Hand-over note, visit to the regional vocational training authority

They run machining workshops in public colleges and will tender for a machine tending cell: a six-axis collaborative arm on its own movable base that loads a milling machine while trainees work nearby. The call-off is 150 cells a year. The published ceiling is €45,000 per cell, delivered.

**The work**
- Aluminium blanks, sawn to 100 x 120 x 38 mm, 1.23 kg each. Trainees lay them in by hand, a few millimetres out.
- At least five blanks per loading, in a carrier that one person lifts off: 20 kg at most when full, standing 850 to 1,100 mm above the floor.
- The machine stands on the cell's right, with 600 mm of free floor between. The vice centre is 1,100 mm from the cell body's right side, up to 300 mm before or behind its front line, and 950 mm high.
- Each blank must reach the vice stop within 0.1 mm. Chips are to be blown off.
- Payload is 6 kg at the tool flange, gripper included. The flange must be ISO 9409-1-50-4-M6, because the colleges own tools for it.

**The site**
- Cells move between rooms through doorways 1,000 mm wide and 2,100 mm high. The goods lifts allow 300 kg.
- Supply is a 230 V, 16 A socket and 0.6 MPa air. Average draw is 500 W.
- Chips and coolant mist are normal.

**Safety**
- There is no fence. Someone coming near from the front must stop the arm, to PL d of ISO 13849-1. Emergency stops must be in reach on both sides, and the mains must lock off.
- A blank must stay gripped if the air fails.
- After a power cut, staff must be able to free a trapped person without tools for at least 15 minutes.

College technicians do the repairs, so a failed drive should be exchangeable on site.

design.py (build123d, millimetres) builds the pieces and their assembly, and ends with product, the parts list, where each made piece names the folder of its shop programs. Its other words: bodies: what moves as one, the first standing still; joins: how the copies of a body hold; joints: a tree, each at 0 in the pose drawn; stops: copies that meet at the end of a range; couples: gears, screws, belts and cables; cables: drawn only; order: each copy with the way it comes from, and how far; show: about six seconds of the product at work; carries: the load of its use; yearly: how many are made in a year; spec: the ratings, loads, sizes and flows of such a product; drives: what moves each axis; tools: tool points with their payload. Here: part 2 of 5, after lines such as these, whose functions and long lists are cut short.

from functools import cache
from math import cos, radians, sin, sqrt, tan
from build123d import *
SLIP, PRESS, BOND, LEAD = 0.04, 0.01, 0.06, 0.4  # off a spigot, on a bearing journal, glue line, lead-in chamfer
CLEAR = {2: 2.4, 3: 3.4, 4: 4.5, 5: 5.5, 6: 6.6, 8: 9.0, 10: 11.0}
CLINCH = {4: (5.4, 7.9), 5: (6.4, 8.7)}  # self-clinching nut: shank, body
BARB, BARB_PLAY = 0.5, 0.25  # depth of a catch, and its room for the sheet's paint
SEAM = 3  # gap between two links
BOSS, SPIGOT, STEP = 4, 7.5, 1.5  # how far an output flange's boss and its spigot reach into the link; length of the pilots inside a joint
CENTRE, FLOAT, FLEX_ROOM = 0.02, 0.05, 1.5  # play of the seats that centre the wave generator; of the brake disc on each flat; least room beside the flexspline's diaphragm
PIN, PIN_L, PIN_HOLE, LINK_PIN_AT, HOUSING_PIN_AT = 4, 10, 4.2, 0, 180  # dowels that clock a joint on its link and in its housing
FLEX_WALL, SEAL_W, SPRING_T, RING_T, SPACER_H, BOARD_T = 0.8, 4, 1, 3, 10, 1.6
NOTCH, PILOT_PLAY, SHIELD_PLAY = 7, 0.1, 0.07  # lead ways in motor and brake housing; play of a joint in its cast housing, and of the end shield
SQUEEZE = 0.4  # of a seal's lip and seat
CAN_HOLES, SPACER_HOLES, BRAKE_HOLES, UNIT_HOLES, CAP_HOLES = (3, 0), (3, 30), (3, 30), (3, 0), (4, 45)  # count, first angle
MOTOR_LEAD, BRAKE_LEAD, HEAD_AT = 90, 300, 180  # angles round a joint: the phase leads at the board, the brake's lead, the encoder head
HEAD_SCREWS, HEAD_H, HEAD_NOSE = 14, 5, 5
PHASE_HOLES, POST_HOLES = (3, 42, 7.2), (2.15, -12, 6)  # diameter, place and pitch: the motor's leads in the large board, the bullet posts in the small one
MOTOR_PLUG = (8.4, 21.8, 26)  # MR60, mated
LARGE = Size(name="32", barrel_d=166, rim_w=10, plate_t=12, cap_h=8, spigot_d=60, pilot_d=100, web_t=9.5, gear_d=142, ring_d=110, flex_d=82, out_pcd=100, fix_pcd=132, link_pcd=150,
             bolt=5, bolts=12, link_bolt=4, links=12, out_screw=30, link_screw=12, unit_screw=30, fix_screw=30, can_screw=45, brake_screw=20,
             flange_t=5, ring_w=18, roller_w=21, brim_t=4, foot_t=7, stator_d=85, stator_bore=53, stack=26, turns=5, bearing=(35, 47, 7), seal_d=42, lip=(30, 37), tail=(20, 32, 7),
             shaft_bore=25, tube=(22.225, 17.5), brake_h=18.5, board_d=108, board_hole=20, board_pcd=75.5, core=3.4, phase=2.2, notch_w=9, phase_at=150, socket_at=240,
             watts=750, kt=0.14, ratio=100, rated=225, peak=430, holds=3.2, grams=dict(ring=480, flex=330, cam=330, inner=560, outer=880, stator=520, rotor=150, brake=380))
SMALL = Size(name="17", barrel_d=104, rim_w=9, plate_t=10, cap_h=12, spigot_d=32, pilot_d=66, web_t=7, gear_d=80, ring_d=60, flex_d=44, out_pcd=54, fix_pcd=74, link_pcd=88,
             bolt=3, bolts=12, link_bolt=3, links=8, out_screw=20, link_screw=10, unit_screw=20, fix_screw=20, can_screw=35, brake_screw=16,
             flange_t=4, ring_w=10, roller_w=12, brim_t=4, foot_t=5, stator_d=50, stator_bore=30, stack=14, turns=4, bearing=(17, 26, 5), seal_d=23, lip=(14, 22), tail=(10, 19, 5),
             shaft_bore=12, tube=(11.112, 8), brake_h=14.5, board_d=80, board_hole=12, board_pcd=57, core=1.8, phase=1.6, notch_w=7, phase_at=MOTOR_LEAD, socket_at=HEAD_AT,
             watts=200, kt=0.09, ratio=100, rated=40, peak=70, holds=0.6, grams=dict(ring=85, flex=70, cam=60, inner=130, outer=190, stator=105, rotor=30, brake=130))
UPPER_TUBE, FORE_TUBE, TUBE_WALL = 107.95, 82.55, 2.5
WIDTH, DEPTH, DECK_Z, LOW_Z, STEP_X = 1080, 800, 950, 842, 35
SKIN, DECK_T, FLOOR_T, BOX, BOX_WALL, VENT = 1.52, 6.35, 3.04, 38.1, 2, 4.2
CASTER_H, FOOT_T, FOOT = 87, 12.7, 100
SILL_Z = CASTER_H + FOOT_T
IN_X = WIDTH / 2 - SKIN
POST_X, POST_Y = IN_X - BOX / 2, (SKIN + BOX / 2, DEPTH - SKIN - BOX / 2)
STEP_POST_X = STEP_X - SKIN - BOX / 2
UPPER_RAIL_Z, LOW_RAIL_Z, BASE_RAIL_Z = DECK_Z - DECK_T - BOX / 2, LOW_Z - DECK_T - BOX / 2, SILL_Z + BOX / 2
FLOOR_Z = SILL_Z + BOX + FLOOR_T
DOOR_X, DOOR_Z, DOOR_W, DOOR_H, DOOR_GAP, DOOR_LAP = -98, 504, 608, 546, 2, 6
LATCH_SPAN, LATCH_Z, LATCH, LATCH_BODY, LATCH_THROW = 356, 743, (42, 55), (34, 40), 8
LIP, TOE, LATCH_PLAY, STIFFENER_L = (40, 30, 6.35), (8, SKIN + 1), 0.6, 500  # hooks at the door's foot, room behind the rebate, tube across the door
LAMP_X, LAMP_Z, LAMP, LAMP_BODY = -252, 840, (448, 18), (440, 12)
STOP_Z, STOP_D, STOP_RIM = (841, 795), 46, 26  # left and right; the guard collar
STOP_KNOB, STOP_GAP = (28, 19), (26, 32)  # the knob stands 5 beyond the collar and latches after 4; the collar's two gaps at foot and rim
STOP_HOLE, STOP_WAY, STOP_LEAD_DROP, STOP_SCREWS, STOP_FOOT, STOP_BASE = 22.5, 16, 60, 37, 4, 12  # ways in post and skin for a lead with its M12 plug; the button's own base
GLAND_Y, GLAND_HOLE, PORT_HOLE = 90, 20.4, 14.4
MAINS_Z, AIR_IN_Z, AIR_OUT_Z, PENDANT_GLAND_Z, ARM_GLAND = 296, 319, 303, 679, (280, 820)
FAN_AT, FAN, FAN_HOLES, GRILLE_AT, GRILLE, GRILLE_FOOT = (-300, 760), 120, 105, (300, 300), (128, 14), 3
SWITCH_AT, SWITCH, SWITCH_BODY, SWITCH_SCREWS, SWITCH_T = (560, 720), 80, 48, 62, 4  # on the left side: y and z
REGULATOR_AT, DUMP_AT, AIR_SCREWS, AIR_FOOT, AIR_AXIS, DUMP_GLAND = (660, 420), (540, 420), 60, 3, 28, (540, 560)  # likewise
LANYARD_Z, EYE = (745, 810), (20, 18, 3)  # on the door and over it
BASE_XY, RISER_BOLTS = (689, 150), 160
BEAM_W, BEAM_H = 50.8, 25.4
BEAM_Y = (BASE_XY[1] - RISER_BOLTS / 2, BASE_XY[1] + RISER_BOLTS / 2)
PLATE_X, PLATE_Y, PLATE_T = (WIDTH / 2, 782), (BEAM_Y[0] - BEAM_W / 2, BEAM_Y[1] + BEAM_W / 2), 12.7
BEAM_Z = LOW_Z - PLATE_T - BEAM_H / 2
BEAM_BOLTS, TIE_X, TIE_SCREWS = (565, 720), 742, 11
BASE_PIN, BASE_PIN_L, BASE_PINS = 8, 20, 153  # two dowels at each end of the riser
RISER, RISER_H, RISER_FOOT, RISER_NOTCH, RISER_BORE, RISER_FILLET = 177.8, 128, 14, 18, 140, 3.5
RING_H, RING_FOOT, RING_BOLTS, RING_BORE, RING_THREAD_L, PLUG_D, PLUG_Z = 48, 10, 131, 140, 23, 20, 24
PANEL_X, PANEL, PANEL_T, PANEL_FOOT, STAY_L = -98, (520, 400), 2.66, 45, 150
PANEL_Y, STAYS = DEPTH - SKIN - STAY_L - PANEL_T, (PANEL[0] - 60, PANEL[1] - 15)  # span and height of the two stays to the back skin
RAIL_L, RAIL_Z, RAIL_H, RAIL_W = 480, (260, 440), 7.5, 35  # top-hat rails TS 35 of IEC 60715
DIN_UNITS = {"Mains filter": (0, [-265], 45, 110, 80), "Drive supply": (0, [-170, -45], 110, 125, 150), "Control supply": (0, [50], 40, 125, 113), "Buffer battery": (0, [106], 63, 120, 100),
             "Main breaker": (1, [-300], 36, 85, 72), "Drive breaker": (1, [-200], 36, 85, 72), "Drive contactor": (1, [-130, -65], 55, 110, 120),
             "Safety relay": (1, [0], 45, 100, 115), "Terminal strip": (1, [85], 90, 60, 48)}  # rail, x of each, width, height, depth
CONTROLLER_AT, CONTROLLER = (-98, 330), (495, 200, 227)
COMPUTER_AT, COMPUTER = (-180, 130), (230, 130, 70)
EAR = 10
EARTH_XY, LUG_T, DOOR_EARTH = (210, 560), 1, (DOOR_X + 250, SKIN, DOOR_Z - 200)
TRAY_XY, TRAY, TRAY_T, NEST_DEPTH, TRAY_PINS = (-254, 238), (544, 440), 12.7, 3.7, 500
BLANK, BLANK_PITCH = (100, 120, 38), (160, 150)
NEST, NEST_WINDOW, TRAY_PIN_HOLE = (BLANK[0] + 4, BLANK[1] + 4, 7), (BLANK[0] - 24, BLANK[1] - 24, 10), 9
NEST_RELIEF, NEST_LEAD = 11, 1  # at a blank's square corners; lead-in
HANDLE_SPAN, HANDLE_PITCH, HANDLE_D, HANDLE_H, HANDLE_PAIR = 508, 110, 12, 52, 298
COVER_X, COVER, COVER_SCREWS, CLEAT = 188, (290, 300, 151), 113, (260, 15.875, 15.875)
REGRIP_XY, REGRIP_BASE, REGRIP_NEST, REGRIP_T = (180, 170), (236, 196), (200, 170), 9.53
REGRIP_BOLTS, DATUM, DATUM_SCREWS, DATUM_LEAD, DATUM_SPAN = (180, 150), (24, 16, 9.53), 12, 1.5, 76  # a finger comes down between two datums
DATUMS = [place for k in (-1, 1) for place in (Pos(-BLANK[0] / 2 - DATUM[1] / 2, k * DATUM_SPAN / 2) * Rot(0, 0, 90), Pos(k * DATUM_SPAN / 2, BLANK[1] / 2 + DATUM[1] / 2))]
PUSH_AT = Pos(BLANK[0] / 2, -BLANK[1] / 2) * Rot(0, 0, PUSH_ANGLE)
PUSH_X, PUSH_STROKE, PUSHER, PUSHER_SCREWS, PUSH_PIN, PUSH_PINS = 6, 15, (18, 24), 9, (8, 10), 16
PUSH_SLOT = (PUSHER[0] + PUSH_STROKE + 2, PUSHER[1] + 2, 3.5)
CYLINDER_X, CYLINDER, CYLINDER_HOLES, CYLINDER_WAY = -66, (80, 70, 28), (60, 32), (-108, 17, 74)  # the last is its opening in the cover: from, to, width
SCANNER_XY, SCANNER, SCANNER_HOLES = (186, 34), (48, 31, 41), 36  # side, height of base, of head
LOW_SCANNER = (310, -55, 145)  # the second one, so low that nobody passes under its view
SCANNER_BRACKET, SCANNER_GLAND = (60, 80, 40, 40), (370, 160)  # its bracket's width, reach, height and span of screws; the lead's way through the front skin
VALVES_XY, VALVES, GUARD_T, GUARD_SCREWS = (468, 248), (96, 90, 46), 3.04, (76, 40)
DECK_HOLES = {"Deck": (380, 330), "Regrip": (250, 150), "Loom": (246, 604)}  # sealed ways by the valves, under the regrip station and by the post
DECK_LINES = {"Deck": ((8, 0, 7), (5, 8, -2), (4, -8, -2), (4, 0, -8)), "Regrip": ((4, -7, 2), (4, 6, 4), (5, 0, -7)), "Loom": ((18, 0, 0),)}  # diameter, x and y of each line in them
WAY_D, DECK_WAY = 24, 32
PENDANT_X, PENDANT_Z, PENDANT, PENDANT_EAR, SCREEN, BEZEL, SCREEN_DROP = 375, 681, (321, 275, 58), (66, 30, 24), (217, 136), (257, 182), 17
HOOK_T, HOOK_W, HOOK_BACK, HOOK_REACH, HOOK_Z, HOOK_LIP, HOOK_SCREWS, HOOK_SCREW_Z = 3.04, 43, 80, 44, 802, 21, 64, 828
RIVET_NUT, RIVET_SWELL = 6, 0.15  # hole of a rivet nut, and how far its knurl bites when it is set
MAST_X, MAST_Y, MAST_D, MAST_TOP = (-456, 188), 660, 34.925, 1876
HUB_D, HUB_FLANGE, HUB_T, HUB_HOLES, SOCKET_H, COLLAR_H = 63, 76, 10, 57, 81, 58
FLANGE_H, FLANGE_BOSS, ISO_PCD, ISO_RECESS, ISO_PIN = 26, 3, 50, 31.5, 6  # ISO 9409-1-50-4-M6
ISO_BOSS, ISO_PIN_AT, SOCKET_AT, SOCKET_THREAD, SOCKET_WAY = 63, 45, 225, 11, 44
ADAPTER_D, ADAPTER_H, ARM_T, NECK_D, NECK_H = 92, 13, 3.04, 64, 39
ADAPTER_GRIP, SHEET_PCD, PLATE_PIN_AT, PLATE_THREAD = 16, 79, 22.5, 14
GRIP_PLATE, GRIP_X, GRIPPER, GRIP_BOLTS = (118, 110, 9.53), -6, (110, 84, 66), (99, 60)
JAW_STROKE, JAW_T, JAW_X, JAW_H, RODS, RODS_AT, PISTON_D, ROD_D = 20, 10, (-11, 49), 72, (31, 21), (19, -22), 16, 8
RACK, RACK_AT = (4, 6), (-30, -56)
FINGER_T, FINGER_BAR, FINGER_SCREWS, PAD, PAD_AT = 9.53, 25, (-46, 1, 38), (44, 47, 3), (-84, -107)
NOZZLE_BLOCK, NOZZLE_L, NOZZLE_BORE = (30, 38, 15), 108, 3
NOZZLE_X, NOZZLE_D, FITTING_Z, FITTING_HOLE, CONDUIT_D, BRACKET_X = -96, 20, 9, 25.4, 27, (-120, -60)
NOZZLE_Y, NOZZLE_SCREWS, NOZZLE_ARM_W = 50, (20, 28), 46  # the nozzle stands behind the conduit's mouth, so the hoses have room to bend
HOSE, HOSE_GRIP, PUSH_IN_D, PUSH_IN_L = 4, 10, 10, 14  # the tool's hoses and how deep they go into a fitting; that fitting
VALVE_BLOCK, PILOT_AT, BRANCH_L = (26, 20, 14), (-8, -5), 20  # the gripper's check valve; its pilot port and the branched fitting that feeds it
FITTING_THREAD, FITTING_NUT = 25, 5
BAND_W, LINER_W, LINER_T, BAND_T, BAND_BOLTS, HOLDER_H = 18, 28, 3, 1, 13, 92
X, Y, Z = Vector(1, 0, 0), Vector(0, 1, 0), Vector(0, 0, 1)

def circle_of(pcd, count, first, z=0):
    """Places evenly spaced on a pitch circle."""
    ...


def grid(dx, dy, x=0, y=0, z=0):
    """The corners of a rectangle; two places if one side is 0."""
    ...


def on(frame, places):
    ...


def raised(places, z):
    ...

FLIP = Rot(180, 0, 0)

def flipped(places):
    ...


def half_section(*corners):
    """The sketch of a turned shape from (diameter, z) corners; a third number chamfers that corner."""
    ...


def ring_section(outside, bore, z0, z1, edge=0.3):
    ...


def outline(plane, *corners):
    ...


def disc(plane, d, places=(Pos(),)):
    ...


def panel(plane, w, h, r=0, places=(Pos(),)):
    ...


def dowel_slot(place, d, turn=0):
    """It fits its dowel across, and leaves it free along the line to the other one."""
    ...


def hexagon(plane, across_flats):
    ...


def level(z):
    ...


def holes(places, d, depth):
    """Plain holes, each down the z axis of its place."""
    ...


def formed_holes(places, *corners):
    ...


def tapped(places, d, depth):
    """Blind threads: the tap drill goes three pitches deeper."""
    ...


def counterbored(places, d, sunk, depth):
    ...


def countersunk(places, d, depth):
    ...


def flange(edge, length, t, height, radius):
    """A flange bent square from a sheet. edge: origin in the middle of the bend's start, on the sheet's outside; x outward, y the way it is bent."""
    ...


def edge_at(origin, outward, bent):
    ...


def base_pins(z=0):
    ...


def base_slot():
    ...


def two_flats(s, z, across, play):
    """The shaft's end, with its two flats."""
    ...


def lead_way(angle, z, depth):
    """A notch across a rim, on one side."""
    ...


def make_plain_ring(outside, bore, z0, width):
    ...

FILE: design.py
def make_output_encoder_ring(s):
    return make_plain_ring(2 * s.head_r - 9, s.tail_bore + 0.02, s.z_top + 0.5, RING_T)


@cache
def make_end_shield(s):
    """Seat of the fixed bearing, whose outer ring the brake's plate clamps against the shoulder."""
    pilot, z0 = s.stator_d + BOND - SHIELD_PLAY, s.z_can - 2
    with BuildPart() as shield:
        revolve(half_section((s.bearing_d - 4, z0), (pilot, z0, LEAD), (pilot, s.z_can), (s.can_d, s.z_can, LEAD), (s.can_d, s.z_brake - STEP, LEAD), (pilot, s.z_brake - STEP),
                             (pilot, s.z_brake, LEAD), (s.bearing_d, s.z_brake, LEAD), (s.bearing_d, s.z_rear), (s.bearing_d - 4, s.z_rear)), Axis.Z)
        holes(circle_of(s.can_pcd, *CAN_HOLES, s.z_brake - STEP), CLEAR[3], s.z_brake - STEP - s.z_can)
        holes(circle_of(s.brake_pcd, *BRAKE_HOLES, s.z_brake), 3, s.z_brake - z0)
    return shield.part


@cache
def make_brake(s):
    """Friction plate, armature, springs and coil of a brake that holds without power."""
    z0, z1, bore, slot = s.z_brake, s.z_brake + s.brake_h, s.journal + 5, s.brake_pcd - 8
    with BuildPart() as brake:
        revolve(half_section((bore, z0), (s.brake_d, z0, LEAD), (s.brake_d, z1, LEAD), (bore, z1), (bore, z0 + 5.6), (slot, z0 + 5.6), (slot, z0 + 2.4), (bore, z0 + 2.4)), Axis.Z)
        counterbored(circle_of(s.brake_pcd, *BRAKE_HOLES, z1), 3, 3.5, s.brake_h)
    return brake.part


@cache
def make_brake_disc(s):
    """Slides on the shaft's flats, so it is clamped on both faces and runs clear of both when the brake lifts."""
    z0 = s.z_brake + 2.5
    with BuildPart() as lining:
        extrude(disc(level(z0), s.brake_pcd - 9), 3)
        extrude(disc(level(z0), s.journal + 4), 7)
        extrude(two_flats(s, z0, s.flats, FLOAT), 7, mode=Mode.SUBTRACT)
    return lining.part


@cache
def make_motor_encoder_ring(s):
    with BuildPart() as ring:
        extrude(disc(level(s.z_ring), 2 * s.head_r + HEAD_NOSE), RING_T)
        extrude(two_flats(s, s.z_ring, s.flats, BOND / 2), RING_T, mode=Mode.SUBTRACT)
    return ring.part


def head_place(s):
    return Rot(0, 0, HEAD_AT) * Pos(s.head_r, 0, s.z_top)


@cache
def make_brake_housing(s):
    z0, bore = s.z_brake - STEP, s.stator_d + BOND
    with BuildPart() as cup:
        revolve(half_section((bore, z0, LEAD), (s.can_d, z0, LEAD), (s.can_d, s.z_top, LEAD), (s.tail_d - 3, s.z_top), (s.tail_d - 3, s.z_tail + s.tail_w), (s.tail_d - PRESS, s.z_tail + s.tail_w),
                             (s.tail_d - PRESS, s.z_tail, LEAD), (bore, s.z_tail)), Axis.Z)
        holes(circle_of(s.can_pcd, *CAN_HOLES, s.z_top), CLEAR[3], s.z_top - z0)
        tapped(circle_of(s.board_pcd, *SPACER_HOLES, s.z_top), 3, 8)
        holes([head_place(s)], HEAD_NOSE + 0.5, s.z_top - s.z_tail)
        holes(on(head_place(s), grid(0, HEAD_SCREWS)), 2, s.z_top - s.z_tail)
        lead_way(BRAKE_LEAD, z0, NOTCH + STEP)
    return cup.part


@cache
def make_encoder_head(s):
    """Reads the output ring beside it, and the motor ring through the brake housing."""
    with BuildPart() as head:
        extrude(panel(Plane.XY, 8, HEAD_SCREWS + 6, 1), HEAD_H)
        extrude(disc(Plane.XY, HEAD_NOSE), s.z_tail - 0.5 - s.z_top)
        holes(grid(0, HEAD_SCREWS, z=HEAD_H), CLEAR[2], HEAD_H)
    return head.part


@cache
def make_board_spacer():
    with BuildPart() as spacer:
        extrude(hexagon(Plane.XY, 5.5), SPACER_H)
        extrude(disc(Plane.XY, 3), -6)
        holes([Pos(0, 0, SPACER_H)], 3, 6)
    return spacer.part


@cache
def make_drive_board(s):
    with BuildPart() as board:
        extrude(disc(Plane.XY, s.board_d), BOARD_T)
        holes([Pos(0, 0, BOARD_T)], s.board_hole, BOARD_T)
        holes(circle_of(s.board_pcd, *SPACER_HOLES, BOARD_T), 3.2, BOARD_T)
        if s is SMALL:
            holes(grid(0, POST_HOLES[2], POST_HOLES[1], z=BOARD_T), POST_HOLES[0], BOARD_T)
        else:
            holes([Pos(k * PHASE_HOLES[2], PHASE_HOLES[1], BOARD_T) for k in (-1, 0, 1)], PHASE_HOLES[0], BOARD_T)
    return board.part


def lead_radius(s, d):
    """Where a lead rises past the board's edge."""
    return s.board_d / 2 + d / 2 + 1.2


def motor_plug_place(s):
    return Rot(0, 0, MOTOR_LEAD) * Pos(lead_radius(s, s.phase), 0, s.z_board - 4 - MOTOR_PLUG[2])


@cache
def make_motor_plug():
    """Keyed plug and socket in the three phase leads, beside the motor."""
    w, d, h = MOTOR_PLUG
    with BuildPart() as plug:
        extrude(panel(Plane.XY, w, d, 3), h)
        extrude(panel(Plane.XY, LARGE.phase + 0.4, 3 * LARGE.phase + 1, 1), h, mode=Mode.SUBTRACT)
    return plug.part


@cache
def make_gap_seal(s):
    d = s.barrel_d
    with BuildPart() as seal:
        revolve(half_section((d - 6, -SQUEEZE), (d - 2.5, -SQUEEZE), (d - 1, SEAM), (d - 5 + SQUEEZE, SEAM), (d - 5 + SQUEEZE, SEAM + SEAL_W, 0.5), (d - 8, SEAM + SEAL_W), (d - 8, 2)), Axis.Z)
    return seal.part


# ================================================================ dress pack
@cache
def make_band_liner(d):
    with BuildPart() as liner:
        revolve(ring_section(d + 2 * LINER_T, d, -LINER_W / 2, LINER_W / 2, 0.8), Axis.Z)
    return liner.part


@cache
def make_band(d):
    """Steel band with two trunnions and two T-bolts on its -x side."""
    r = d / 2 + LINER_T
    with BuildPart() as band:
        revolve(ring_section(2 * (r + BAND_T), 2 * r, -BAND_W / 2, BAND_W / 2, 0.2), Axis.Z)
        extrude(disc(level(-BAND_W / 2 - 3), 11, grid(0, 24, -r - 4.6)), BAND_W + 6)
        for z in (-BAND_BOLTS / 2, BAND_BOLTS / 2):
            bolt = Plane((-r - 5.5, -30, z), X, Y)
            extrude(disc(bolt, 5), 62)
            extrude(hexagon(bolt.offset(47), 8), 7)
        extrude(disc(level(-LINER_W / 2), 2 * r), LINER_W, mode=Mode.SUBTRACT)
    return band.part


@cache
def make_band_saddle(d):
    """Foot for a conduit holder, on the band's +x side."""
    r = d / 2 + LINER_T + BAND_T
    with BuildPart() as saddle:
        extrude(panel(level(-BAND_W / 2 - 4), 20, 40, 2, [Pos(r + 4, 0)]), BAND_W + 8)
        extrude(panel(level(-BAND_W / 2 - 4), 7, 28, 1, [Pos(r + 7, 0)]), BAND_W + 8, mode=Mode.SUBTRACT)
        extrude(disc(level(-LINER_W / 2), 2 * r), LINER_W, mode=Mode.SUBTRACT)
    return saddle.part


@cache
def make_conduit_holder():
    """Hinged clip; the conduit runs along its z axis. It comes screwed to its saddle; drawn shut and without that screw"""
    foot = HOLDER_H - (FORE_TUBE / 2 + LINER_T + BAND_T + 14)
    with BuildPart() as holder:
        with BuildSketch(level(-12)):
            Circle(CONDUIT_D / 2 + 5)
            with Locations((-foot / 2, 0)):
                RectangleRounded(foot, 30, 2)
            with Locations((4, 0)):
                RectangleRounded(10, 46, 3)
            Circle(CONDUIT_D / 2 + 0.25, mode=Mode.SUBTRACT)
        extrude(amount=24)
    return holder.part


# ================================================================ tool
def iso_holes(z):
    return circle_of(ISO_PCD, 4, 0, z)


def sheet_screws(z):
    return circle_of(SHEET_PCD, 4, 45, z)


def plate_screws(z):
    return circle_of(ISO_PCD, 4, 45, z)


def plate_pin(z):
    return circle_of(ISO_PCD, 1, PLATE_PIN_AT, z)


def gripper_pins(z):
    return grid(GRIP_BOLTS[0], 0, GRIP_X, z=z)


def gripper_slot():
    return dowel_slot(gripper_pins(0)[1], PIN)


def make_tool_adapter():
    """Its upper spigot and pin fit ISO 9409-1-50-4-M6; the lower ones locate the gripper plate, and its neck the two sheets."""
    spigot, foot = ISO_RECESS - SLIP, -ADAPTER_H - NECK_H
    with BuildPart() as adapter:
        revolve(half_section((20, foot - 5, LEAD), (spigot, foot - 5, LEAD), (spigot, foot), (NECK_D, foot, LEAD), (NECK_D, -ADAPTER_H), (ADAPTER_D, -ADAPTER_H, 1), (ADAPTER_D, 0, 1),
                             (spigot, 0), (spigot, 5, LEAD), (20, 5, LEAD)), Axis.Z)
        counterbored(flipped(iso_holes(foot)), 6, -foot - ADAPTER_GRIP, -foot)
        holes(circle_of(ISO_PCD, 1, ISO_PIN_AT), ISO_PIN, 8)
        holes(sheet_screws(0), 4, ADAPTER_H)
        tapped(flipped(plate_screws(foot)), 5, PLATE_THREAD)
        holes(flipped(plate_pin(foot)), PIN, PIN_L / 2 + 1)
    return adapter.part


def make_conduit_bracket():
    end, rise = BRACKET_X
    t, width, z0 = ARM_T, 68, -ADAPTER_H - ARM_T
    with BuildPart() as bracket:
        extrude(disc(level(z0), ADAPTER_D), t)
        extrude(panel(level(z0), -rise - 2 * t, width, places=[Pos(rise / 2 + t, 0)]), t)
        flange(edge_at((rise + 2 * t, 0, z0), -X, Z), width, t, FITTING_Z - t - z0, t)
        flange(edge_at((rise + t, 0, FITTING_Z - t), Z, -X), width, t, rise + t - end, t)
        fillet(bracket.edges().filter_by(Axis.Z).group_by(Axis.X)[0], 6)
        holes([Pos(0, 0, z0 + t)], NECK_D + 0.3, t)
        holes(sheet_screws(z0 + t), CLEAR[4], t)
        holes([Pos(NOZZLE_X, 0, FITTING_Z + t)], FITTING_HOLE, t)
    return bracket.part


def nozzle_screws(z):
    return grid(*NOZZLE_SCREWS, z=z)[::3]


NOZZLE_XY, NOZZLE_INLET = Pos(NOZZLE_X, NOZZLE_Y), Location(Plane((0, -NOZZLE_BLOCK[1] / 2, NOZZLE_BLOCK[2] / 2), X, -Y))


def make_nozzle_arm():
    with BuildPart() as arm:
        with BuildSketch():
            Circle(ADAPTER_D / 2)
            RectangleRounded(128, 42, 6)
            SlotCenterPoint((NOZZLE_X / 2, NOZZLE_Y / 2), (NOZZLE_X, NOZZLE_Y), NOZZLE_ARM_W)
        extrude(amount=ARM_T)
        holes([Pos(0, 0, ARM_T)], NECK_D + 0.3, ARM_T)
        holes(sheet_screws(ARM_T), CLEAR[4], ARM_T)
        holes(raised([NOZZLE_XY], ARM_T), NOZZLE_D + 0.4, ARM_T)
        holes(on(NOZZLE_XY, nozzle_screws(ARM_T)), CLEAR[3], ARM_T)
    return arm.part


def make_nozzle():
    """The air comes in by an M5 port in the side of its block."""
    w, d, h = NOZZLE_BLOCK
    with BuildPart() as nozzle:
        extrude(panel(Plane.XY, w, d, 3), h)
        revolve(half_section((0, 0), (NOZZLE_D, 0), (NOZZLE_D, -20), (18, -20), (18, -72), (16, -72), (16, -82, 2), (10, -82), (10, h - NOZZLE_L, 1), (0, h - NOZZLE_L)), Axis.Z)
        extrude(hexagon(level(-62), 17), -10)
        holes([Pos(0, 0, h - 4)], NOZZLE_BORE, NOZZLE_L)
        formed_holes([NOZZLE_INLET], (5, 0), (5, -8), (NOZZLE_BORE + 0.5, -8), (NOZZLE_BORE + 0.5, -d / 2 - 3), (0, -d / 2 - 3))
        holes(flipped(nozzle_screws(0)), 3, 9)
    return nozzle.part


def snap_shank(hole, grip, bore):
    """Corners of a shank that snaps into a hole of a sheet under z = 0."""
    return (bore, -grip - 4), (hole - 1, -grip - 4), (hole + 2 * BARB, -grip - 2 * BARB_PLAY), (hole + 2 * BARB, -grip - BARB_PLAY), (hole - 0.4, -grip - BARB_PLAY), (hole - 0.4, 0)


def make_conduit_fitting():
    """M25 x 1.5, with a ribbed cap that grips the conduit's corrugations."""
    with BuildPart() as fitting:
        revolve(half_section((0, -ARM_T - FITTING_NUT), (FITTING_THREAD, -ARM_T - FITTING_NUT, 0.5), (FITTING_THREAD, 0), (34, 0), (34, 12), (38, 14), (38, 42, 2), (0, 42)), Axis.Z)
        extrude(hexagon(Plane.XY, 36), 8)
        holes(circle_of(39, 20, 0, 42), 3, 16)
        formed_holes([Pos(0, 0, 42)], (CONDUIT_D + 0.5, 0), (CONDUIT_D + 0.5, -26), (20, -26), (20, -55), (0, -55))
    return fitting.part


def make_fitting_nut():
    with BuildPart() as nut:
        extrude(hexagon(Plane.XY, 32), FITTING_NUT)
        holes([Pos(0, 0, FITTING_NUT)], FITTING_THREAD, FITTING_NUT)
    return nut.part


def make_gripper_plate():
    w, d, t = GRIP_PLATE
    with BuildPart() as plate:
        extrude(panel(Plane.XY, w, d, 4, [Pos(GRIP_X, 0)]), t)
        formed_holes([Pos(0, 0, t)], (ISO_RECESS + 2 * LEAD, 0), (ISO_RECESS, -LEAD), (ISO_RECESS, -t), (0, -t))
        counterbored(flipped(plate_screws(0)), 5, 5.5, t)
        holes(plate_pin(t) + gripper_pins(t)[:1], PIN, t)
        extrude(gripper_slot(), t, mode=Mode.SUBTRACT)
        holes(grid(*GRIP_BOLTS, GRIP_X, z=t), 5, t)
    return plate.part


def rods(side):
    """The two pistons of the front (-1) or rear (1) jaw lie on a diagonal."""
    return [(RODS_AT[0] + k * side * RODS[0] / 2, RODS_AT[1] + k * RODS[1] / 2) for k in (-1, 1)]


def facing(side, y):
    """A plane across the gripper at y, with local y upward and its normal outward."""
    return Plane((0, side * y, 0), X * -side, Y * side)


def make_gripper_body():
    w, d, h = GRIPPER
    with BuildPart() as body:
        extrude(panel(Plane.XY, w, d, 3, [Pos(GRIP_X, 0)]), -h)
        for side in (-1, 1):
            spots = [Pos(-side * x, z) for x, z in rods(side)]
            extrude(disc(facing(side, -(JAW_STROKE + 6) / 2), PISTON_D, spots), JAW_STROKE + 6, mode=Mode.SUBTRACT)
            extrude(disc(facing(side, -d / 2), ROD_D + 0.1, spots), d, mode=Mode.SUBTRACT)
        extrude(panel(facing(-1, d / 2), 2 * RACK[0] + 1.2, RACK[1] + 0.2, places=[Pos(*RACK_AT)]), -d, mode=Mode.SUBTRACT)
        holes(grid(*GRIP_BOLTS, GRIP_X), CLEAR[5], h)
        holes(gripper_pins(0), PIN, PIN_L / 2 + 1)
        holes(AIR_PORTS, 5, 8)
    return body.part


AIR_PORTS = on(facing(-1, GRIPPER[1] / 2), (Pos(-47, -14), Pos(-22, -14)))


def make_jaw(side):
    """End plate, piston rods, pistons and rack, drawn open. The pinions between the two racks and all teeth are left out"""
    inner = GRIPPER[1] / 2 + JAW_STROKE
    x0, x1, bar = JAW_X[0], JAW_X[1], FINGER_BAR - JAW_H
    spots = [Pos(-side * x, z) for x, z in rods(side)]
    with BuildPart() as jaw:
        extrude(outline(facing(side, inner), *[(-side * x, z) for x, z in ((x0, -1), (x1, -1), (x1, -JAW_H), (-56, -JAW_H), (-56, bar), (x0, bar))]), JAW_T, dir=Y * side)
        extrude(disc(facing(side, inner), ROD_D, spots), JAW_STROKE / 2 - inner)
        extrude(disc(facing(side, JAW_STROKE / 2 - 3), PISTON_D - 0.1, spots), 6)
        extrude(panel(facing(side, inner), *RACK, places=[Pos(-side * RACK_AT[0] + RACK[0] / 2 + 0.5, RACK_AT[1])]), -inner - 8)
        extrude(disc(facing(side, inner + JAW_T), 14, spots), 1.5)
        extrude(disc(facing(side, inner + JAW_T), 8, spots), 6)
        holes(on(facing(side, inner + JAW_T), [Pos(-side * x, z) for x, z in rods(-side)]), 11, 3)
        holes(finger_screws(side, inner + JAW_T), 5, JAW_T)
    return jaw.part


def finger_screws(side, y):
    return on(facing(side, y), [Pos(-side * x, FINGER_BAR / 2 - JAW_H) for x in FINGER_SCREWS])


@cache
def make_finger():
    (x, z), (w, h, _) = PAD_AT, PAD
    with BuildPart() as finger:
        with BuildSketch() as shape:
            with BuildLine():
                Polyline((JAW_X[1], FINGER_BAR - JAW_H), (x + w / 2, FINGER_BAR - JAW_H), (x - w / 2 + 5, -JAW_H - 3), (x - w / 2, z + h / 2), (x - w / 2, z - h / 2), (x + w / 2, z - h / 2), (x + w / 2, -JAW_H), (JAW_X[1], -JAW_H), close=True)
            make_face()
            fillet(shape.vertices(), 3)
        extrude(amount=FINGER_T)
        holes([Pos(at, FINGER_BAR / 2 - JAW_H, FINGER_T) for at in FINGER_SCREWS], CLEAR[5], FINGER_T)
    return finger.part


def make_finger_pad():
    return make_block(PAD[0] - 4, PAD[1] - 4, PAD[2], 2)


@cache
def make_block(w, d, h, r=0):
    with BuildPart() as block:
        extrude(panel(Plane.XY, w, d, r), h)
    return block.part


VALVE_INLET, VALVE_PILOT = Location(Plane((-VALVE_BLOCK[0] / 2, 0, VALVE_BLOCK[2] / 2), Y, -X)), Pos(*PILOT_AT, VALVE_BLOCK[2] + 4)
BRANCH_OUTLETS = (Pos(0, 0, BRANCH_L), Pos(0, -PUSH_IN_D, BRANCH_L))


def make_flow_valve():
    """With push-in ports for the closing hose, in its side, and for the pilot hose, beside its button."""
    w, d, h = VALVE_BLOCK
    with BuildPart() as valve:
        extrude(panel(Plane.XY, w, d, 2), h)
        extrude(disc(level(h), 8), 5)
        extrude(disc(Plane(VALVE_PILOT), 8), -4)
        extrude(disc(Plane.XY, 5), -5)
        holes([VALVE_INLET, VALVE_PILOT], HOSE, HOSE_GRIP)
    return valve.part


def push_in_section(length):
    return half_section((2.5, -5), (5, -5), (5, 0), (PUSH_IN_D, 0), (PUSH_IN_D, length, 1), (HOSE, length), (HOSE, length - HOSE_GRIP), (2.5, length - HOSE_GRIP))


def make_air_fitting():
    """A branch: one outlet takes the opening hose, the other the pilot hose. Its body swivels on the stud."""
    with BuildPart() as fitting:
        revolve(push_in_section(BRANCH_L), Axis.Z)
        extrude(disc(Plane(BRANCH_OUTLETS[1]), PUSH_IN_D - 1), -PUSH_IN_L)
        extrude(panel(level(BRANCH_L - PUSH_IN_L), 6, 4, places=[Pos(0, -PUSH_IN_D / 2)]), PUSH_IN_L - 2)
        holes(BRANCH_OUTLETS[1:], HOSE, HOSE_GRIP + 3)
        extrude(disc(Plane.XZ, 1.6, [Pos(0, BRANCH_L - HOSE_GRIP - 1.5)]), PUSH_IN_D, mode=Mode.SUBTRACT)
    return fitting.part


def make_nozzle_fitting():
    with BuildPart() as fitting:
        revolve(push_in_section(PUSH_IN_L), Axis.Z)
    return fitting.part


# ================================================================ frame
def box_tube(length):
    with BuildSketch() as section:
        RectangleRounded(BOX, BOX, BOX_WALL + 1)
        RectangleRounded(BOX - 2 * BOX_WALL, BOX - 2 * BOX_WALL, 1, mode=Mode.SUBTRACT)
    extrude(section.sketch, length)


def tube_side(z, up=0):
    return Location(Plane((-BOX / 2, up, z), Y, -X))


def post_holes(button_z):
    """For the stop button's lead: behind the button, and lower in the opposite wall."""
    return [tube_side(button_z - SILL_Z), Rot(0, 0, 180) * tube_side(button_z - STOP_LEAD_DROP - SILL_Z)]


def post_nuts(button_z):
    return on(tube_side(button_z - SILL_Z), grid(0, STOP_SCREWS))


@cache
def make_corner_post(top, button_z):
    with BuildPart() as post:
        box_tube(top - DECK_T - SILL_Z)
        holes(post_holes(button_z), STOP_HOLE, 2 * BOX_WALL)
        holes(post_nuts(button_z), RIVET_NUT, BOX_WALL)
    return post.part


@cache
def make_step_post():
    with BuildPart() as post:
        box_tube(DECK_Z - LOW_Z + BOX)
    return post.part


def vent_place(length):
    return Location(Plane((0, -BOX / 2, length / 2), X, -Y))


@cache
def make_rail(length):
    with BuildPart() as rail:
        box_tube(length)
        holes([vent_place(length)], VENT, BOX_WALL)
    return rail.part


BASE_RAIL_L, CROSS_RAIL_L = 2 * POST_X - BOX, POST_Y[1] - POST_Y[0] - BOX
UPPER_RAIL_L, LOW_RAIL_L = STEP_POST_X + POST_X - BOX, POST_X - STEP_POST_X - BOX
BEAM_L, TIE_L = PLATE_X[1] - STEP_X + SKIN, BEAM_Y[1] - BEAM_Y[0] - BEAM_W
HOOK_HOLES = [tube_side(PENDANT_X - STEP_X + SKIN + k * HOOK_SCREWS / 2, HOOK_SCREW_Z - LOW_RAIL_Z) for k in (-1, 1)]
BEAM_THREADS, BEAM_THREAD_L = [Location(Plane((0, BEAM_H / 2, x - STEP_X + SKIN), X, Y)) for x in BEAM_BOLTS], 16
RISER_THREADS = [Location(Plane((0, BEAM_H / 2, BASE_XY[0] + k * RISER_BOLTS / 2 - STEP_X + SKIN), X, Y)) for k in (-1, 1)]
BEAM_HOLES = [Location(Plane((-BEAM_W / 2, k * TIE_SCREWS / 2, TIE_X - STEP_X + SKIN), Y, -X)) for k in (-1, 1)]
TIE_THREADS, TIE_THREAD_L = grid(0, TIE_SCREWS, z=TIE_L) + flipped(grid(0, TIE_SCREWS)), 11


@cache
def make_low_rail():
    """With holes for the nuts of the pendant's hook."""
    with BuildPart() as rail:
        box_tube(LOW_RAIL_L)
        holes(HOOK_HOLES, RIVET_NUT, BOX_WALL)
    return rail.part


@cache
def make_outrigger():
    """z runs from the middle cross rail out under the arm plate."""
    with BuildPart() as beam:
        extrude(panel(Plane.XY, BEAM_W, BEAM_H), BEAM_L)
        tapped(BEAM_THREADS, 10, BEAM_THREAD_L)
        tapped(RISER_THREADS, 8, BEAM_THREAD_L)
        holes(BEAM_HOLES, CLEAR[5], BEAM_W)
    return beam.part


def make_tie_bar():
    with BuildPart() as tie:
        extrude(panel(Plane.XY, BEAM_H, BEAM_H), TIE_L)
        tapped(TIE_THREADS, 5, TIE_THREAD_L)
    return tie.part


@cache
def make_caster_plate():
    with BuildPart() as plate:
        extrude(panel(Plane.XY, FOOT, FOOT, 4), FOOT_T)
        holes([Pos(0, 0, FOOT_T)], 12, FOOT_T)
    return plate.part


@cache
def make_caster():
    """Wheel and levelling pad in one swivelling housing."""
    with BuildPart() as caster:
        extrude(disc(level(CASTER_H), 12), FOOT_T)
        extrude(disc(level(CASTER_H), 72), -14)
        extrude(panel(level(26), 56, 96, 14, [Pos(0, 8)]), CASTER_H - 40)
        extrude(disc(Plane.YZ.offset(-13), 50, [Pos(34, 27)]), 26)
        revolve(half_section((0, 0), (46, 0, 2), (46, 10), (20, 16), (20, 27), (0, 27)), Axis.Z)
    return caster.part


CONTROLLER_SCREWS = grid(CONTROLLER[0] + 2 * EAR, CONTROLLER[1] - 40, *CONTROLLER_AT)
COMPUTER_SCREWS = grid(COMPUTER[0] + 2 * EAR, 0, *COMPUTER_AT)
PANEL_SCREWS = grid(PANEL[0] - 80, 0, PANEL_X, PANEL_Y - PANEL_FOOT + 18)
FLOOR_NUTS = CONTROLLER_SCREWS + COMPUTER_SCREWS + PANEL_SCREWS + [Pos(*EARTH_XY)]
RAIL_SCREWS = [Pos(k * (RAIL_L - 30) / 6, 0) for k in (-3, -1, 1, 3)]


def make_floor():
    with BuildPart() as floor:
        with BuildSketch():
            with Locations((0, DEPTH / 2)):
                Rectangle(2 * IN_X - 1, DEPTH - 2 * SKIN - 1)
                with GridLocations(2 * POST_X, POST_Y[1] - POST_Y[0], 2, 2):
                    Rectangle(BOX + 8, BOX + 8, mode=Mode.SUBTRACT)
        extrude(amount=FLOOR_T)
        holes(raised(FLOOR_NUTS, FLOOR_T), CLINCH[5][0], FLOOR_T)
    return floor.part


# ================================================================ skins and decks; upright sheets have local y upward
STEPPED = ((-WIDTH / 2, SILL_Z), (WIDTH / 2, SILL_Z), (WIDTH / 2, LOW_Z), (STEP_X, LOW_Z), (STEP_X, DECK_Z), (-WIDTH / 2, DECK_Z))


FRONT_NUTS = grid(SCANNER_BRACKET[3], 0, LOW_SCANNER[0], LOW_SCANNER[2] - GUARD_T + SCANNER_BRACKET[2] - 10)


def make_front_skin():
    with BuildPart() as skin:
        extrude(outline(Plane.XY, *STEPPED), SKIN)
        extrude(panel(Plane.XY, DOOR_W + 2 * DOOR_GAP, DOOR_H + 2 * DOOR_GAP, 1, [Pos(DOOR_X, DOOR_Z)]), SKIN, mode=Mode.SUBTRACT)
        extrude(panel(Plane.XY, *LAMP_BODY, 0, [Pos(LAMP_X, LAMP_Z)]), SKIN, mode=Mode.SUBTRACT)
        holes(grid(HOOK_SCREWS, 0, PENDANT_X, HOOK_SCREW_Z, SKIN), RIVET_NUT + 4, SKIN)
        holes(raised(FRONT_NUTS, SKIN), CLINCH[4][0], SKIN)
        holes([Pos(*SCANNER_GLAND, SKIN)], PORT_HOLE, SKIN)
    return skin.part

def make_back_skin():
    with BuildPart() as skin:
        extrude(outline(Plane.XY, *STEPPED), SKIN)
        holes([Pos(*FAN_AT, SKIN), Pos(*GRILLE_AT, SKIN)], FAN - 6, SKIN)
        holes(grid(FAN_HOLES, FAN_HOLES, *GRILLE_AT, SKIN), CLINCH[4][0], SKIN)
        holes(grid(FAN_HOLES, FAN_HOLES, *FAN_AT, SKIN), CLEAR[4], SKIN)
        holes(grid(STAYS[0], 0, PANEL_X, FLOOR_Z + STAYS[1], SKIN), CLEAR[6], SKIN)
    return skin.part


def side_sheet(z0, z1):
    extrude(panel(Plane.XY, DEPTH - 2 * SKIN, z1 - z0, places=[Pos(DEPTH / 2, (z0 + z1) / 2)]), SKIN)


def stop_holes(z):
    holes([Pos(POST_Y[0], z, SKIN)], STOP_WAY, SKIN)
    holes(grid(0, STOP_SCREWS, POST_Y[0], z, SKIN), RIVET_NUT + 4, SKIN)


AIR_UNIT_NUTS = grid(AIR_SCREWS, 0, *REGULATOR_AT) + grid(AIR_SCREWS, 0, *DUMP_AT)
LEFT_NUTS = AIR_UNIT_NUTS + grid(SWITCH_SCREWS, SWITCH_SCREWS, *SWITCH_AT)


def make_left_skin():
    with BuildPart() as skin:
        side_sheet(SILL_Z, DECK_Z)
        stop_holes(STOP_Z[0])
        holes([Pos(GLAND_Y + 40, MAINS_Z, SKIN)], GLAND_HOLE, SKIN)
        holes([Pos(GLAND_Y, AIR_IN_Z, SKIN), Pos(*DUMP_GLAND, SKIN)], PORT_HOLE, SKIN)
        extrude(panel(Plane.XY, SWITCH_BODY + 1, SWITCH_BODY + 1, 2, [Pos(*SWITCH_AT)]), SKIN, mode=Mode.SUBTRACT)
        holes(raised(LEFT_NUTS, SKIN), CLINCH[4][0], SKIN)
    return skin.part


def make_right_skin():
    with BuildPart() as skin:
        side_sheet(SILL_Z, LOW_Z)
        extrude(panel(Plane.XY, BEAM_W + 1, BEAM_H + 1, places=[Pos(y, BEAM_Z) for y in BEAM_Y]), SKIN, mode=Mode.SUBTRACT)
        stop_holes(STOP_Z[1])
        holes([Pos(GLAND_Y, PENDANT_GLAND_Z, SKIN), Pos(*ARM_GLAND, SKIN)], GLAND_HOLE, SKIN)
        holes([Pos(GLAND_Y, AIR_OUT_Z, SKIN)], PORT_HOLE, SKIN)
    return skin.part


def make_step_skin():
    with BuildPart() as skin:
        side_sheet(LOW_Z, DECK_Z)
    return skin.part


def deck_plate(x0, x1):
    extrude(panel(Plane.XY, x1 - x0, DEPTH - 2 * SKIN, places=[Pos((x0 + x1) / 2, DEPTH / 2)]), -DECK_T)


def hub_holes(x=0, y=0, z=0):
    return grid(HUB_HOLES, HUB_HOLES, x, y, z)


CLEAT_Y = (SKIN + CLEAT[1] / 2, COVER[1] - SKIN - CLEAT[1] / 2)
CLEAT_SCREWS, VALVE_SCREWS = 120, grid(60, 60, *VALVES_XY)[::3]


def make_upper_deck():
    with BuildPart() as deck:
        deck_plate(-IN_X, STEP_X - SKIN)
        holes(hub_holes(MAST_X[0], MAST_Y), 6, DECK_T)
        holes(grid(TRAY_PINS, 0, *TRAY_XY), 6, DECK_T)
    return deck.part


def make_lower_deck():
    with BuildPart() as deck:
        deck_plate(STEP_X - SKIN, IN_X)
        holes(hub_holes(MAST_X[1], MAST_Y), CLEAR[6], DECK_T)
        holes([place for y in CLEAT_Y for place in grid(CLEAT_SCREWS, 0, COVER_X, y)], 4, DECK_T)
        holes(VALVE_SCREWS, 5, DECK_T)
        holes([Pos(*at) for at in DECK_HOLES.values()], DECK_WAY, DECK_T)
    return deck.part


def make_door_frame():
    """The rebate behind the opening, notched for the door's hooks."""
    with BuildPart() as frame:
        extrude(panel(Plane.XY, DOOR_W + 36, DOOR_H + 36, 4), SKIN)
        extrude(panel(Plane.XY, DOOR_W - 2 * DOOR_LAP, DOOR_H - 2 * DOOR_LAP, 4), SKIN, mode=Mode.SUBTRACT)
        extrude(panel(Plane.XY, LIP[0] + 1.5, DOOR_LAP, places=grid(LATCH_SPAN, 0, y=DOOR_LAP - DOOR_H / 2)), SKIN, mode=Mode.SUBTRACT)
    return frame.part


def make_door():
    with BuildPart() as door:
        extrude(panel(Plane.XY, DOOR_W, DOOR_H, 2), SKIN)
        extrude(panel(Plane.XY, LATCH_BODY[0], LATCH_BODY[1] + LATCH_THROW, places=grid(LATCH_SPAN, 0, y=LATCH_Z - DOOR_Z)), SKIN, mode=Mode.SUBTRACT)
    return door.part


@cache
def make_door_hook():
    """Stands on the rebate's lower edge, with its toe behind it."""
    w, h, t = LIP
    with BuildPart() as hook:
        extrude(panel(Plane.XY, w, h, places=[Pos(0, h / 2 - TOE[0])]), -t)
        extrude(panel(Plane.XY, w, TOE[0], places=[Pos(0, -TOE[0] / 2)]), -TOE[1], mode=Mode.SUBTRACT)
    return hook.part


@cache
def make_lanyard_eye():
    w, h, t = EYE
    with BuildPart() as eye:
        extrude(outline(Plane.XZ, (-w / 2, 0), (w / 2, 0), (w / 2, h), (-w / 2, h)), t / 2, both=True)
        fillet(eye.edges().filter_by(Axis.Y).group_by(Axis.Z)[-1], 8)
        extrude(disc(Plane.XZ, 8, [Pos(0, h / 2)]), t, both=True, mode=Mode.SUBTRACT)
    return eye.part


@cache
def make_latch():
    """Flush latch that slides in its cut-out against its own spring; its bolt lies behind the rebate. Drawn shut and at rest"""
    (w, h), top = LATCH_BODY, (LATCH_BODY[1] + LATCH_THROW) / 2
    bolt = DOOR_Z + DOOR_H / 2 - DOOR_LAP - LATCH_Z
    with BuildPart() as latch:
        extrude(panel(Plane.XY, *LATCH, 4), 2)
        extrude(panel(Plane.XY, w - 0.4, h, places=[Pos(0, top - h / 2 - 0.1)]), -14)
        extrude(outline(Plane.XZ.offset(-10), (-w / 2 - BARB, -SKIN - BARB_PLAY), (w / 2 + BARB, -SKIN - BARB_PLAY), (w / 2 - 0.2, -6), (-w / 2 + 0.2, -6)), 20)
        extrude(outline(Plane.YZ.offset(-9), (top - 1, -SKIN - BARB_PLAY), (bolt - 0.5, -SKIN - BARB_PLAY), (bolt - 0.5, -2 * SKIN - LATCH_PLAY), (bolt + 4, -2 * SKIN - LATCH_PLAY), (bolt - 2, -9), (top - 1, -9)), 18, dir=X)
        extrude(outline(Plane.XY, (-12, top - h), (0, 0.05 - top), (2, 0.05 - top), (-10, top - h)), 3, dir=-Z)  # return spring
        extrude(panel(level(2), w - 4, h + 2, 2), -2.5, mode=Mode.SUBTRACT)
        extrude(panel(level(2), w - 4, 12, 2, [Pos(0, -8)]), -13, mode=Mode.SUBTRACT)
    return latch.part


def make_status_bar():
    w, h = LAMP_BODY
    with BuildPart() as bar:
        extrude(panel(Plane.XY, *LAMP, 4), 2.5)
        extrude(panel(Plane.XY, w - 0.5, h - 0.5), -14)
        extrude(outline(Plane.XZ.offset(-4), (-w / 2 - BARB, -SKIN - BARB_PLAY), (w / 2 + BARB, -SKIN - BARB_PLAY), (w / 2 - 0.3, -7), (-w / 2 + 0.3, -7)), 8)
    return bar.part


@cache
def make_stop_button():
    """Surface-mounted emergency stop: the guard collar, with the sealed contacts in its base. Nothing but the lead goes into the post.
    The collar is open above and below, where thumb and finger twist the knob free."""
    foot, rim = (width / 2 for width in STOP_GAP)
    with BuildPart() as button:
        revolve(half_section((0, 0), (STOP_D + 2, 0), (STOP_D + 2, STOP_RIM - 8), (STOP_D - 2, STOP_RIM, 1.5), (STOP_D - 9, STOP_RIM), (STOP_D - 9, STOP_BASE), (0, STOP_BASE)), Axis.Z)
        extrude(outline(Plane.XZ, (-foot, STOP_BASE), (foot, STOP_BASE), (rim, STOP_RIM), (-rim, STOP_RIM)), STOP_D, both=True, mode=Mode.SUBTRACT)
        counterbored(grid(0, STOP_SCREWS, z=STOP_RIM), 4, STOP_RIM - STOP_FOOT, STOP_RIM)
    return button.part


@cache
def make_gland(hole, bore):
    """Snap-in cable gland or bulkhead fitting."""
    with BuildPart() as gland:
        revolve(half_section(*snap_shank(hole, SKIN, hole - 3.4), (hole + 7, 0), (hole + 7, 5), (hole + 3, 5), (hole + 3, 9), (hole + 6, 9), (hole + 6, 24, 3), (bore, 24), (bore, 4), (hole - 3.4, 4)), Axis.Z)
    return gland.part


@cache
def make_grommet(hole, wall, bore):
    """Pushed into a hole from the side of z."""
    with BuildPart() as grommet:
        revolve(half_section((bore, 2.5), (hole + 6, 2.5, 1), (hole + 6, 0), (hole, 0), (hole, -wall), (hole + 1.5, -wall), (hole - 2, -wall - 3), (bore, -wall - 3)), Axis.Z)
    return grommet.part


def make_deck_entry(name):
    """A split grommet that closes tightly round each of its lines."""
    with BuildPart() as entry:
        add(make_grommet(DECK_WAY, DECK_T, 0))
        for d, x, y in DECK_LINES[name]:
            holes([Pos(x, y, 2.5)], d + 0.1, DECK_T + 6)
    return entry.part


@cache
def make_filter_grille():
    """Louvres over a filter mat; the mat is left out"""
    side, h = GRILLE
    with BuildPart() as grille:
        extrude(panel(Plane.XY, side, side, 6), h)
        extrude(disc(Plane.XY, FAN - 6), h - 3, mode=Mode.SUBTRACT)
        extrude(panel(level(h), 92, 7, 3, [Pos(0, 10 * k) for k in range(-4, 5)]), -3, mode=Mode.SUBTRACT)
        counterbored(grid(FAN_HOLES, FAN_HOLES, z=h), 4, h - GRILLE_FOOT, h)
    return grille.part


# ================================================================ electrics
def make_main_switch():
    with BuildPart() as switch:
        extrude(panel(Plane.XY, SWITCH, SWITCH, 6), SWITCH_T)
        extrude(panel(Plane.XY, SWITCH_BODY, SWITCH_BODY, 3), -56)
        holes(grid(SWITCH_SCREWS, SWITCH_SCREWS, z=SWITCH_T), CLEAR[4], SWITCH_T)
    return switch.part


def make_switch_handle():
    """With the eye for a padlock."""
    with BuildPart() as handle:
        extrude(disc(Plane.XY, 56), 10)
        extrude(panel(level(10), 12, 52, 4), 20)
        extrude(disc(Plane.YZ, 8, [Pos(14, 20)]), 6, both=True, mode=Mode.SUBTRACT)
    return handle.part


def make_earth_lug():
    with BuildPart() as lug:
        with BuildSketch():
            Circle(5)
            with Locations((9, 0)):
                Rectangle(14, 6)
            Circle(CLEAR[5] / 2, mode=Mode.SUBTRACT)
        extrude(amount=LUG_T)
        extrude(disc(Plane((8, 0, 2.8), Y, X), 5.4), 10)
    return lug.part


def make_earth_tab():
    with BuildPart() as tab:
        extrude(panel(Plane.XY, 8, 12), 0.8)
        extrude(panel(Plane.XY, 6.3, 0.8), 12)
    return tab.part


PANEL_NUTS = [place for z in RAIL_Z for place in on(Pos(0, z - FLOOR_Z), RAIL_SCREWS)]


def make_mounting_plate():
    """Local z points to the door; the foot is bent that way."""
    (w, h), t = PANEL, PANEL_T
    with BuildPart() as plate:
        extrude(panel(Plane.XY, w, h - 2 * t, places=[Pos(0, h / 2 + t)]), -t)
        flange(edge_at((0, 2 * t, -t), -Y, Z), w, t, PANEL_FOOT + t, t)
        holes([Location(Plane((place.position.X - PANEL_X, t, PANEL_Y - place.position.Y), X, Y)) for place in PANEL_SCREWS], CLEAR[5], t)
        holes(PANEL_NUTS, CLINCH[4][0], t)
        holes(grid(STAYS[0], 0, y=STAYS[1]), CLEAR[6], t)
    return plate.part


@cache
def make_stay():
    with BuildPart() as stay:
        extrude(hexagon(Plane.XY, 10), STAY_L)
        holes([FLIP, Pos(0, 0, STAY_L)], 6, 14)
    return stay.part


@cache
def make_din_rail():
    a, b = RAIL_W / 2, 13.5
    with BuildPart() as rail:
        extrude(outline(Plane.YZ, (-a, RAIL_H), (-a, RAIL_H - 1), (-b, RAIL_H - 1), (-b, 0), (b, 0), (b, RAIL_H - 1), (a, RAIL_H - 1), (a, RAIL_H), (b - 1, RAIL_H), (b - 1, 1), (1 - b, 1), (1 - b, RAIL_H)), RAIL_L / 2, both=True)
        holes(raised(RAIL_SCREWS, 1), CLEAR[4], 1)
    return rail.part


def make_din_unit(name):
    return make_rail_block(*DIN_UNITS[name][2:])


@cache
def make_rail_block(w, h, d):
    a = RAIL_W / 2
    with BuildPart() as unit:
        extrude(panel(level(2), w, h, 2), d - 12)
        extrude(panel(level(d - 10), w, h * 0.55, 2), 12)
        claw = [(a + 0.2, RAIL_H), (a + 0.2, RAIL_H - 1.05), (a - BARB, RAIL_H - 1.05), (a + 1, 2)]
        extrude(outline(Plane.YZ, *claw, *[(-y, z) for y, z in claw[::-1]]), w, both=True, mode=Mode.SUBTRACT)
    return unit.part


def make_case(size, screws, centre):
    """A bought chassis with two mounting ears."""
    w, d, h = size
    with BuildPart() as case:
        extrude(panel(Plane.XY, w, d, 4), h)
        extrude(panel(Plane.XY, w + 4 * EAR, d, 4), 2)
        holes([Pos(-centre[0], -centre[1], 2) * place for place in screws], CLEAR[5], 2)
    return case.part


def make_fan():
    with BuildPart() as fan:
        extrude(panel(Plane.XY, FAN, FAN, 6), 38)
        holes([Pos(0, 0, 38)], FAN - 6, 38)
        extrude(disc(level(4), 50), 32)
        extrude(panel(level(32), FAN - 2, 6, places=[Pos(), Rot(0, 0, 90)]), 4)
        holes(grid(FAN_HOLES, FAN_HOLES, z=38), 4, 38)
    return fan.part


def air_unit_foot():
    extrude(panel(Plane.XY, AIR_SCREWS + 16, 30, 3), AIR_FOOT)
    holes(grid(AIR_SCREWS, 0, z=AIR_FOOT), CLEAR[4], AIR_FOOT)


def make_regulator():
    with BuildPart() as regulator:
        air_unit_foot()
        extrude(panel(Plane.XY, 42, 42, 4), 52)
        extrude(disc(Plane((0, 0, AIR_AXIS), X, Y), 32), 70)
        extrude(disc(Plane((0, 0, AIR_AXIS), X, -Y), 38), 100)
    return regulator.part


def make_dump_valve():
    """Two valves in series, with their coils above and the silencer below."""
    with BuildPart() as valve:
        air_unit_foot()
        extrude(panel(Plane.XY, 42, 100, 4, [Pos(0, 25)]), 64)
        extrude(disc(Plane((0, 0, AIR_AXIS), X, -Y), 24), 70)
    return valve.part


# ================================================================ arm plate and riser
PLATE_BOLTS = [Pos(x, y) for x in BEAM_BOLTS for y in BEAM_Y]


def make_arm_plate():
    """Its own origin lies under joint 1."""
    (x0, x1), (y0, y1), (x, y) = PLATE_X, PLATE_Y, BASE_XY
    with BuildPart() as plate:
        extrude(panel(Plane.XY, x1 - x0 - 0.5, y1 - y0, 2, [Pos((x0 + 0.5 + x1) / 2 - x, (y0 + y1) / 2 - y)]), -PLATE_T)
        countersunk(on(Pos(-x, -y), PLATE_BOLTS), 10, PLATE_T)
        holes(grid(RISER_BOLTS, RISER_BOLTS), CLEAR[8], PLATE_T)
        holes(base_pins()[:1], BASE_PIN, PLATE_T)
        extrude(base_slot(), -PLATE_T, mode=Mode.SUBTRACT)
    return plate.part


def make_riser():
    with BuildPart() as riser:
        extrude(panel(Plane.XY, RISER, RISER), RISER_H)
        for y in (-RISER / 2 + RISER_NOTCH, RISER / 2):  # corner reliefs over the foot
            extrude(panel(Plane.XZ.offset(-y), 2 * RISER_NOTCH, 2 * RISER_H, RISER_FILLET, grid(RISER, 0, y=RISER_FOOT + RISER_H)), RISER_NOTCH, mode=Mode.SUBTRACT)
        holes([Pos(0, 0, RISER_H)], RISER_BORE, RISER_H)
        tapped(grid(RING_BOLTS, RING_BOLTS, z=RISER_H), 10, RING_THREAD_L)
        holes(grid(RISER_BOLTS, RISER_BOLTS, z=RISER_FOOT), CLEAR[8], RISER_FOOT)
        holes(flipped(base_pins()) + base_pins(RISER_H), BASE_PIN, BASE_PIN_L / 2 + 1)
    return riser.part


# ================================================================ tray
NESTS = [Pos(i * BLANK_PITCH[0], k * BLANK_PITCH[1] / 2) for i in (-1, 0, 1) for k in (-1, 1)]
NEST_CORNERS = [nest * corner for nest in NESTS for corner in grid(*BLANK[:2])]
HANDLES = grid(HANDLE_SPAN, HANDLE_PAIR)
HANDLE_SCREWS = [handle * end for handle in HANDLES for end in grid(0, HANDLE_PITCH)]


def make_tray():
    with BuildPart() as tray:
        extrude(panel(Plane.XY, *TRAY, 6), TRAY_T)
        extrude(panel(level(TRAY_T), *NEST, NESTS), -NEST_DEPTH, mode=Mode.SUBTRACT)
        extrude(panel(level(TRAY_T - NEST_LEAD), *NEST, NESTS), NEST_LEAD, taper=-45, mode=Mode.SUBTRACT)
        holes(raised(NEST_CORNERS, TRAY_T), NEST_RELIEF, NEST_DEPTH)
        extrude(panel(Plane.XY, *NEST_WINDOW, NESTS), TRAY_T, mode=Mode.SUBTRACT)  # keeps chips from under a blank
        counterbored(flipped(HANDLE_SCREWS), 5, 5.5, TRAY_T)
        holes(grid(TRAY_PINS, 0, z=TRAY_T), TRAY_PIN_HOLE, TRAY_T)
    return tray.part


@cache
def make_tray_pin():
    with BuildPart() as pin:
        revolve(half_section((0, -6), (6, -6, 0.6), (6, 0), (8, 0), (8, 12, 1.5), (0, 12)), Axis.Z)
        extrude(hexagon(level(12), 3), -4, mode=Mode.SUBTRACT)
    return pin.part


@cache
def make_handle():
    half, top = HANDLE_PITCH / 2, HANDLE_H - HANDLE_D / 2
    with BuildPart() as handle:
        with BuildLine(Plane.YZ) as bow:
            FilletPolyline((-half, 0), (-half, top), (half, top), (half, 0), radius=14)
        sweep(disc(Plane.XY, HANDLE_D, [Pos(0, -half)]), bow.line)
        holes(flipped(grid(0, HANDLE_PITCH)), 5, 12)
    return handle.part


# ================================================================ regrip station
def open_box(w, d, h, t, sides):
    """A top, under z = 0, with sides bent down from it."""
    extrude(panel(Plane.XY, w - 4 * t, d - 4 * t), -t)
    for way in sides:
        across, along = (w, d) if way.X else (d, w)
        flange(edge_at(way * (across / 2 - 2 * t), way, -Z), along - 4 * t, t, h, t)
        wider = along - (0 if way.Y else 2 * t + 1)  # below the bend the sides reach to the corner
        extrude(panel(Plane(way * (across / 2) - Z * ((h + 3 * t) / 2), Z.cross(way), way), wider, h - 3 * t), -t)


REGRIP_IN_COVER = Pos(REGRIP_XY[0] - COVER_X, REGRIP_XY[1] - COVER[1] / 2)
SCANNER_SCREWS = grid(SCANNER_HOLES, 0, *SCANNER_XY)


def cover_screws(z):
    return [Location(Plane((k * COVER_SCREWS, side * COVER[1] / 2, z), X, Y * side)) for side in (-1, 1) for k in (-1, 0, 1)]


def make_regrip_cover():
    x0, x1, width = CYLINDER_WAY
    with BuildPart() as cover:
        open_box(*COVER, SKIN, (X, -X, Y, -Y))
        extrude(panel(Plane.XY, x1 - x0, width, 3, [REGRIP_IN_COVER * PUSH_AT * Pos((x0 + x1) / 2, 0)]), -SKIN, mode=Mode.SUBTRACT)
        holes(on(REGRIP_IN_COVER, grid(*REGRIP_BOLTS)), CLEAR[5], SKIN)
        holes(on(Pos(-COVER_X, -COVER[1] / 2), SCANNER_SCREWS), CLEAR[3], SKIN)
        holes([Pos(SCANNER_XY[0] - COVER_X, SCANNER_XY[1] - COVER[1] / 2)], 10, SKIN)
        holes(cover_screws(CLEAT[2] / 2 - COVER[2]), CLEAR[4], SKIN)
    return cover.part


@cache
def make_cleat():
    length, w, h = CLEAT
    with BuildPart() as cleat:
        extrude(panel(Plane.XY, length, w), h)
        counterbored(grid(CLEAT_SCREWS, 0, z=h), 4, 5.5, h)
        holes([Location(Plane((k * COVER_SCREWS, -w / 2, h / 2), X, -Y)) for k in (-1, 0, 1)], 4, w)
    return cleat.part


SLOT_AT = PUSH_AT * Pos(PUSH_X - PUSH_STROKE / 2, 0)


def pusher_slot():
    extrude(panel(Plane.XY, *PUSH_SLOT, [SLOT_AT]), REGRIP_T, mode=Mode.SUBTRACT)


def cylinder_screws(z):
    return grid(*CYLINDER_HOLES, CYLINDER_X, z=z)[::3]


def make_regrip_base():
    with BuildPart() as base:
        extrude(panel(Plane.XY, *REGRIP_BASE, 4), REGRIP_T)
        pusher_slot()
        holes(grid(*REGRIP_BOLTS, z=REGRIP_T), CLEAR[5], REGRIP_T)
        holes(on(PUSH_AT, cylinder_screws(REGRIP_T)), 4, REGRIP_T)
    return base.part


def datum_screws(z):
    return [datum * place for datum in DATUMS for place in grid(DATUM_SCREWS, 0, z=z)]


def make_regrip_nest():
    with BuildPart() as nest:
        extrude(panel(Plane.XY, *REGRIP_NEST, 4), REGRIP_T)
        pusher_slot()
        holes(grid(*REGRIP_BOLTS, z=REGRIP_T), 5, REGRIP_T)
        holes(datum_screws(REGRIP_T), 4, REGRIP_T)
    return nest.part


@cache
def make_datum_block():
    with BuildPart() as block:
        extrude(panel(Plane.XY, *DATUM[:2], 2), DATUM[2])
        chamfer(block.edges().group_by(Axis.Z)[-1], DATUM_LEAD)
        counterbored(grid(DATUM_SCREWS, 0, z=DATUM[2]), 4, 4.5, DATUM[2])
    return block.part


PUSHER_H = 2 * REGRIP_T + 1.5


def make_pusher():
    """Runs under the blank's corner, just below the nest's face; its two pins take that corner between them."""
    with BuildPart() as pusher:
        extrude(panel(Plane.XY, *PUSHER, 3), PUSHER_H)
        counterbored(grid(PUSHER_SCREWS, 0, z=PUSHER_H), 3, 6, PUSHER_H)
        tapped(grid(0, PUSH_PINS, z=PUSHER_H), 4, 8)
    return pusher.part
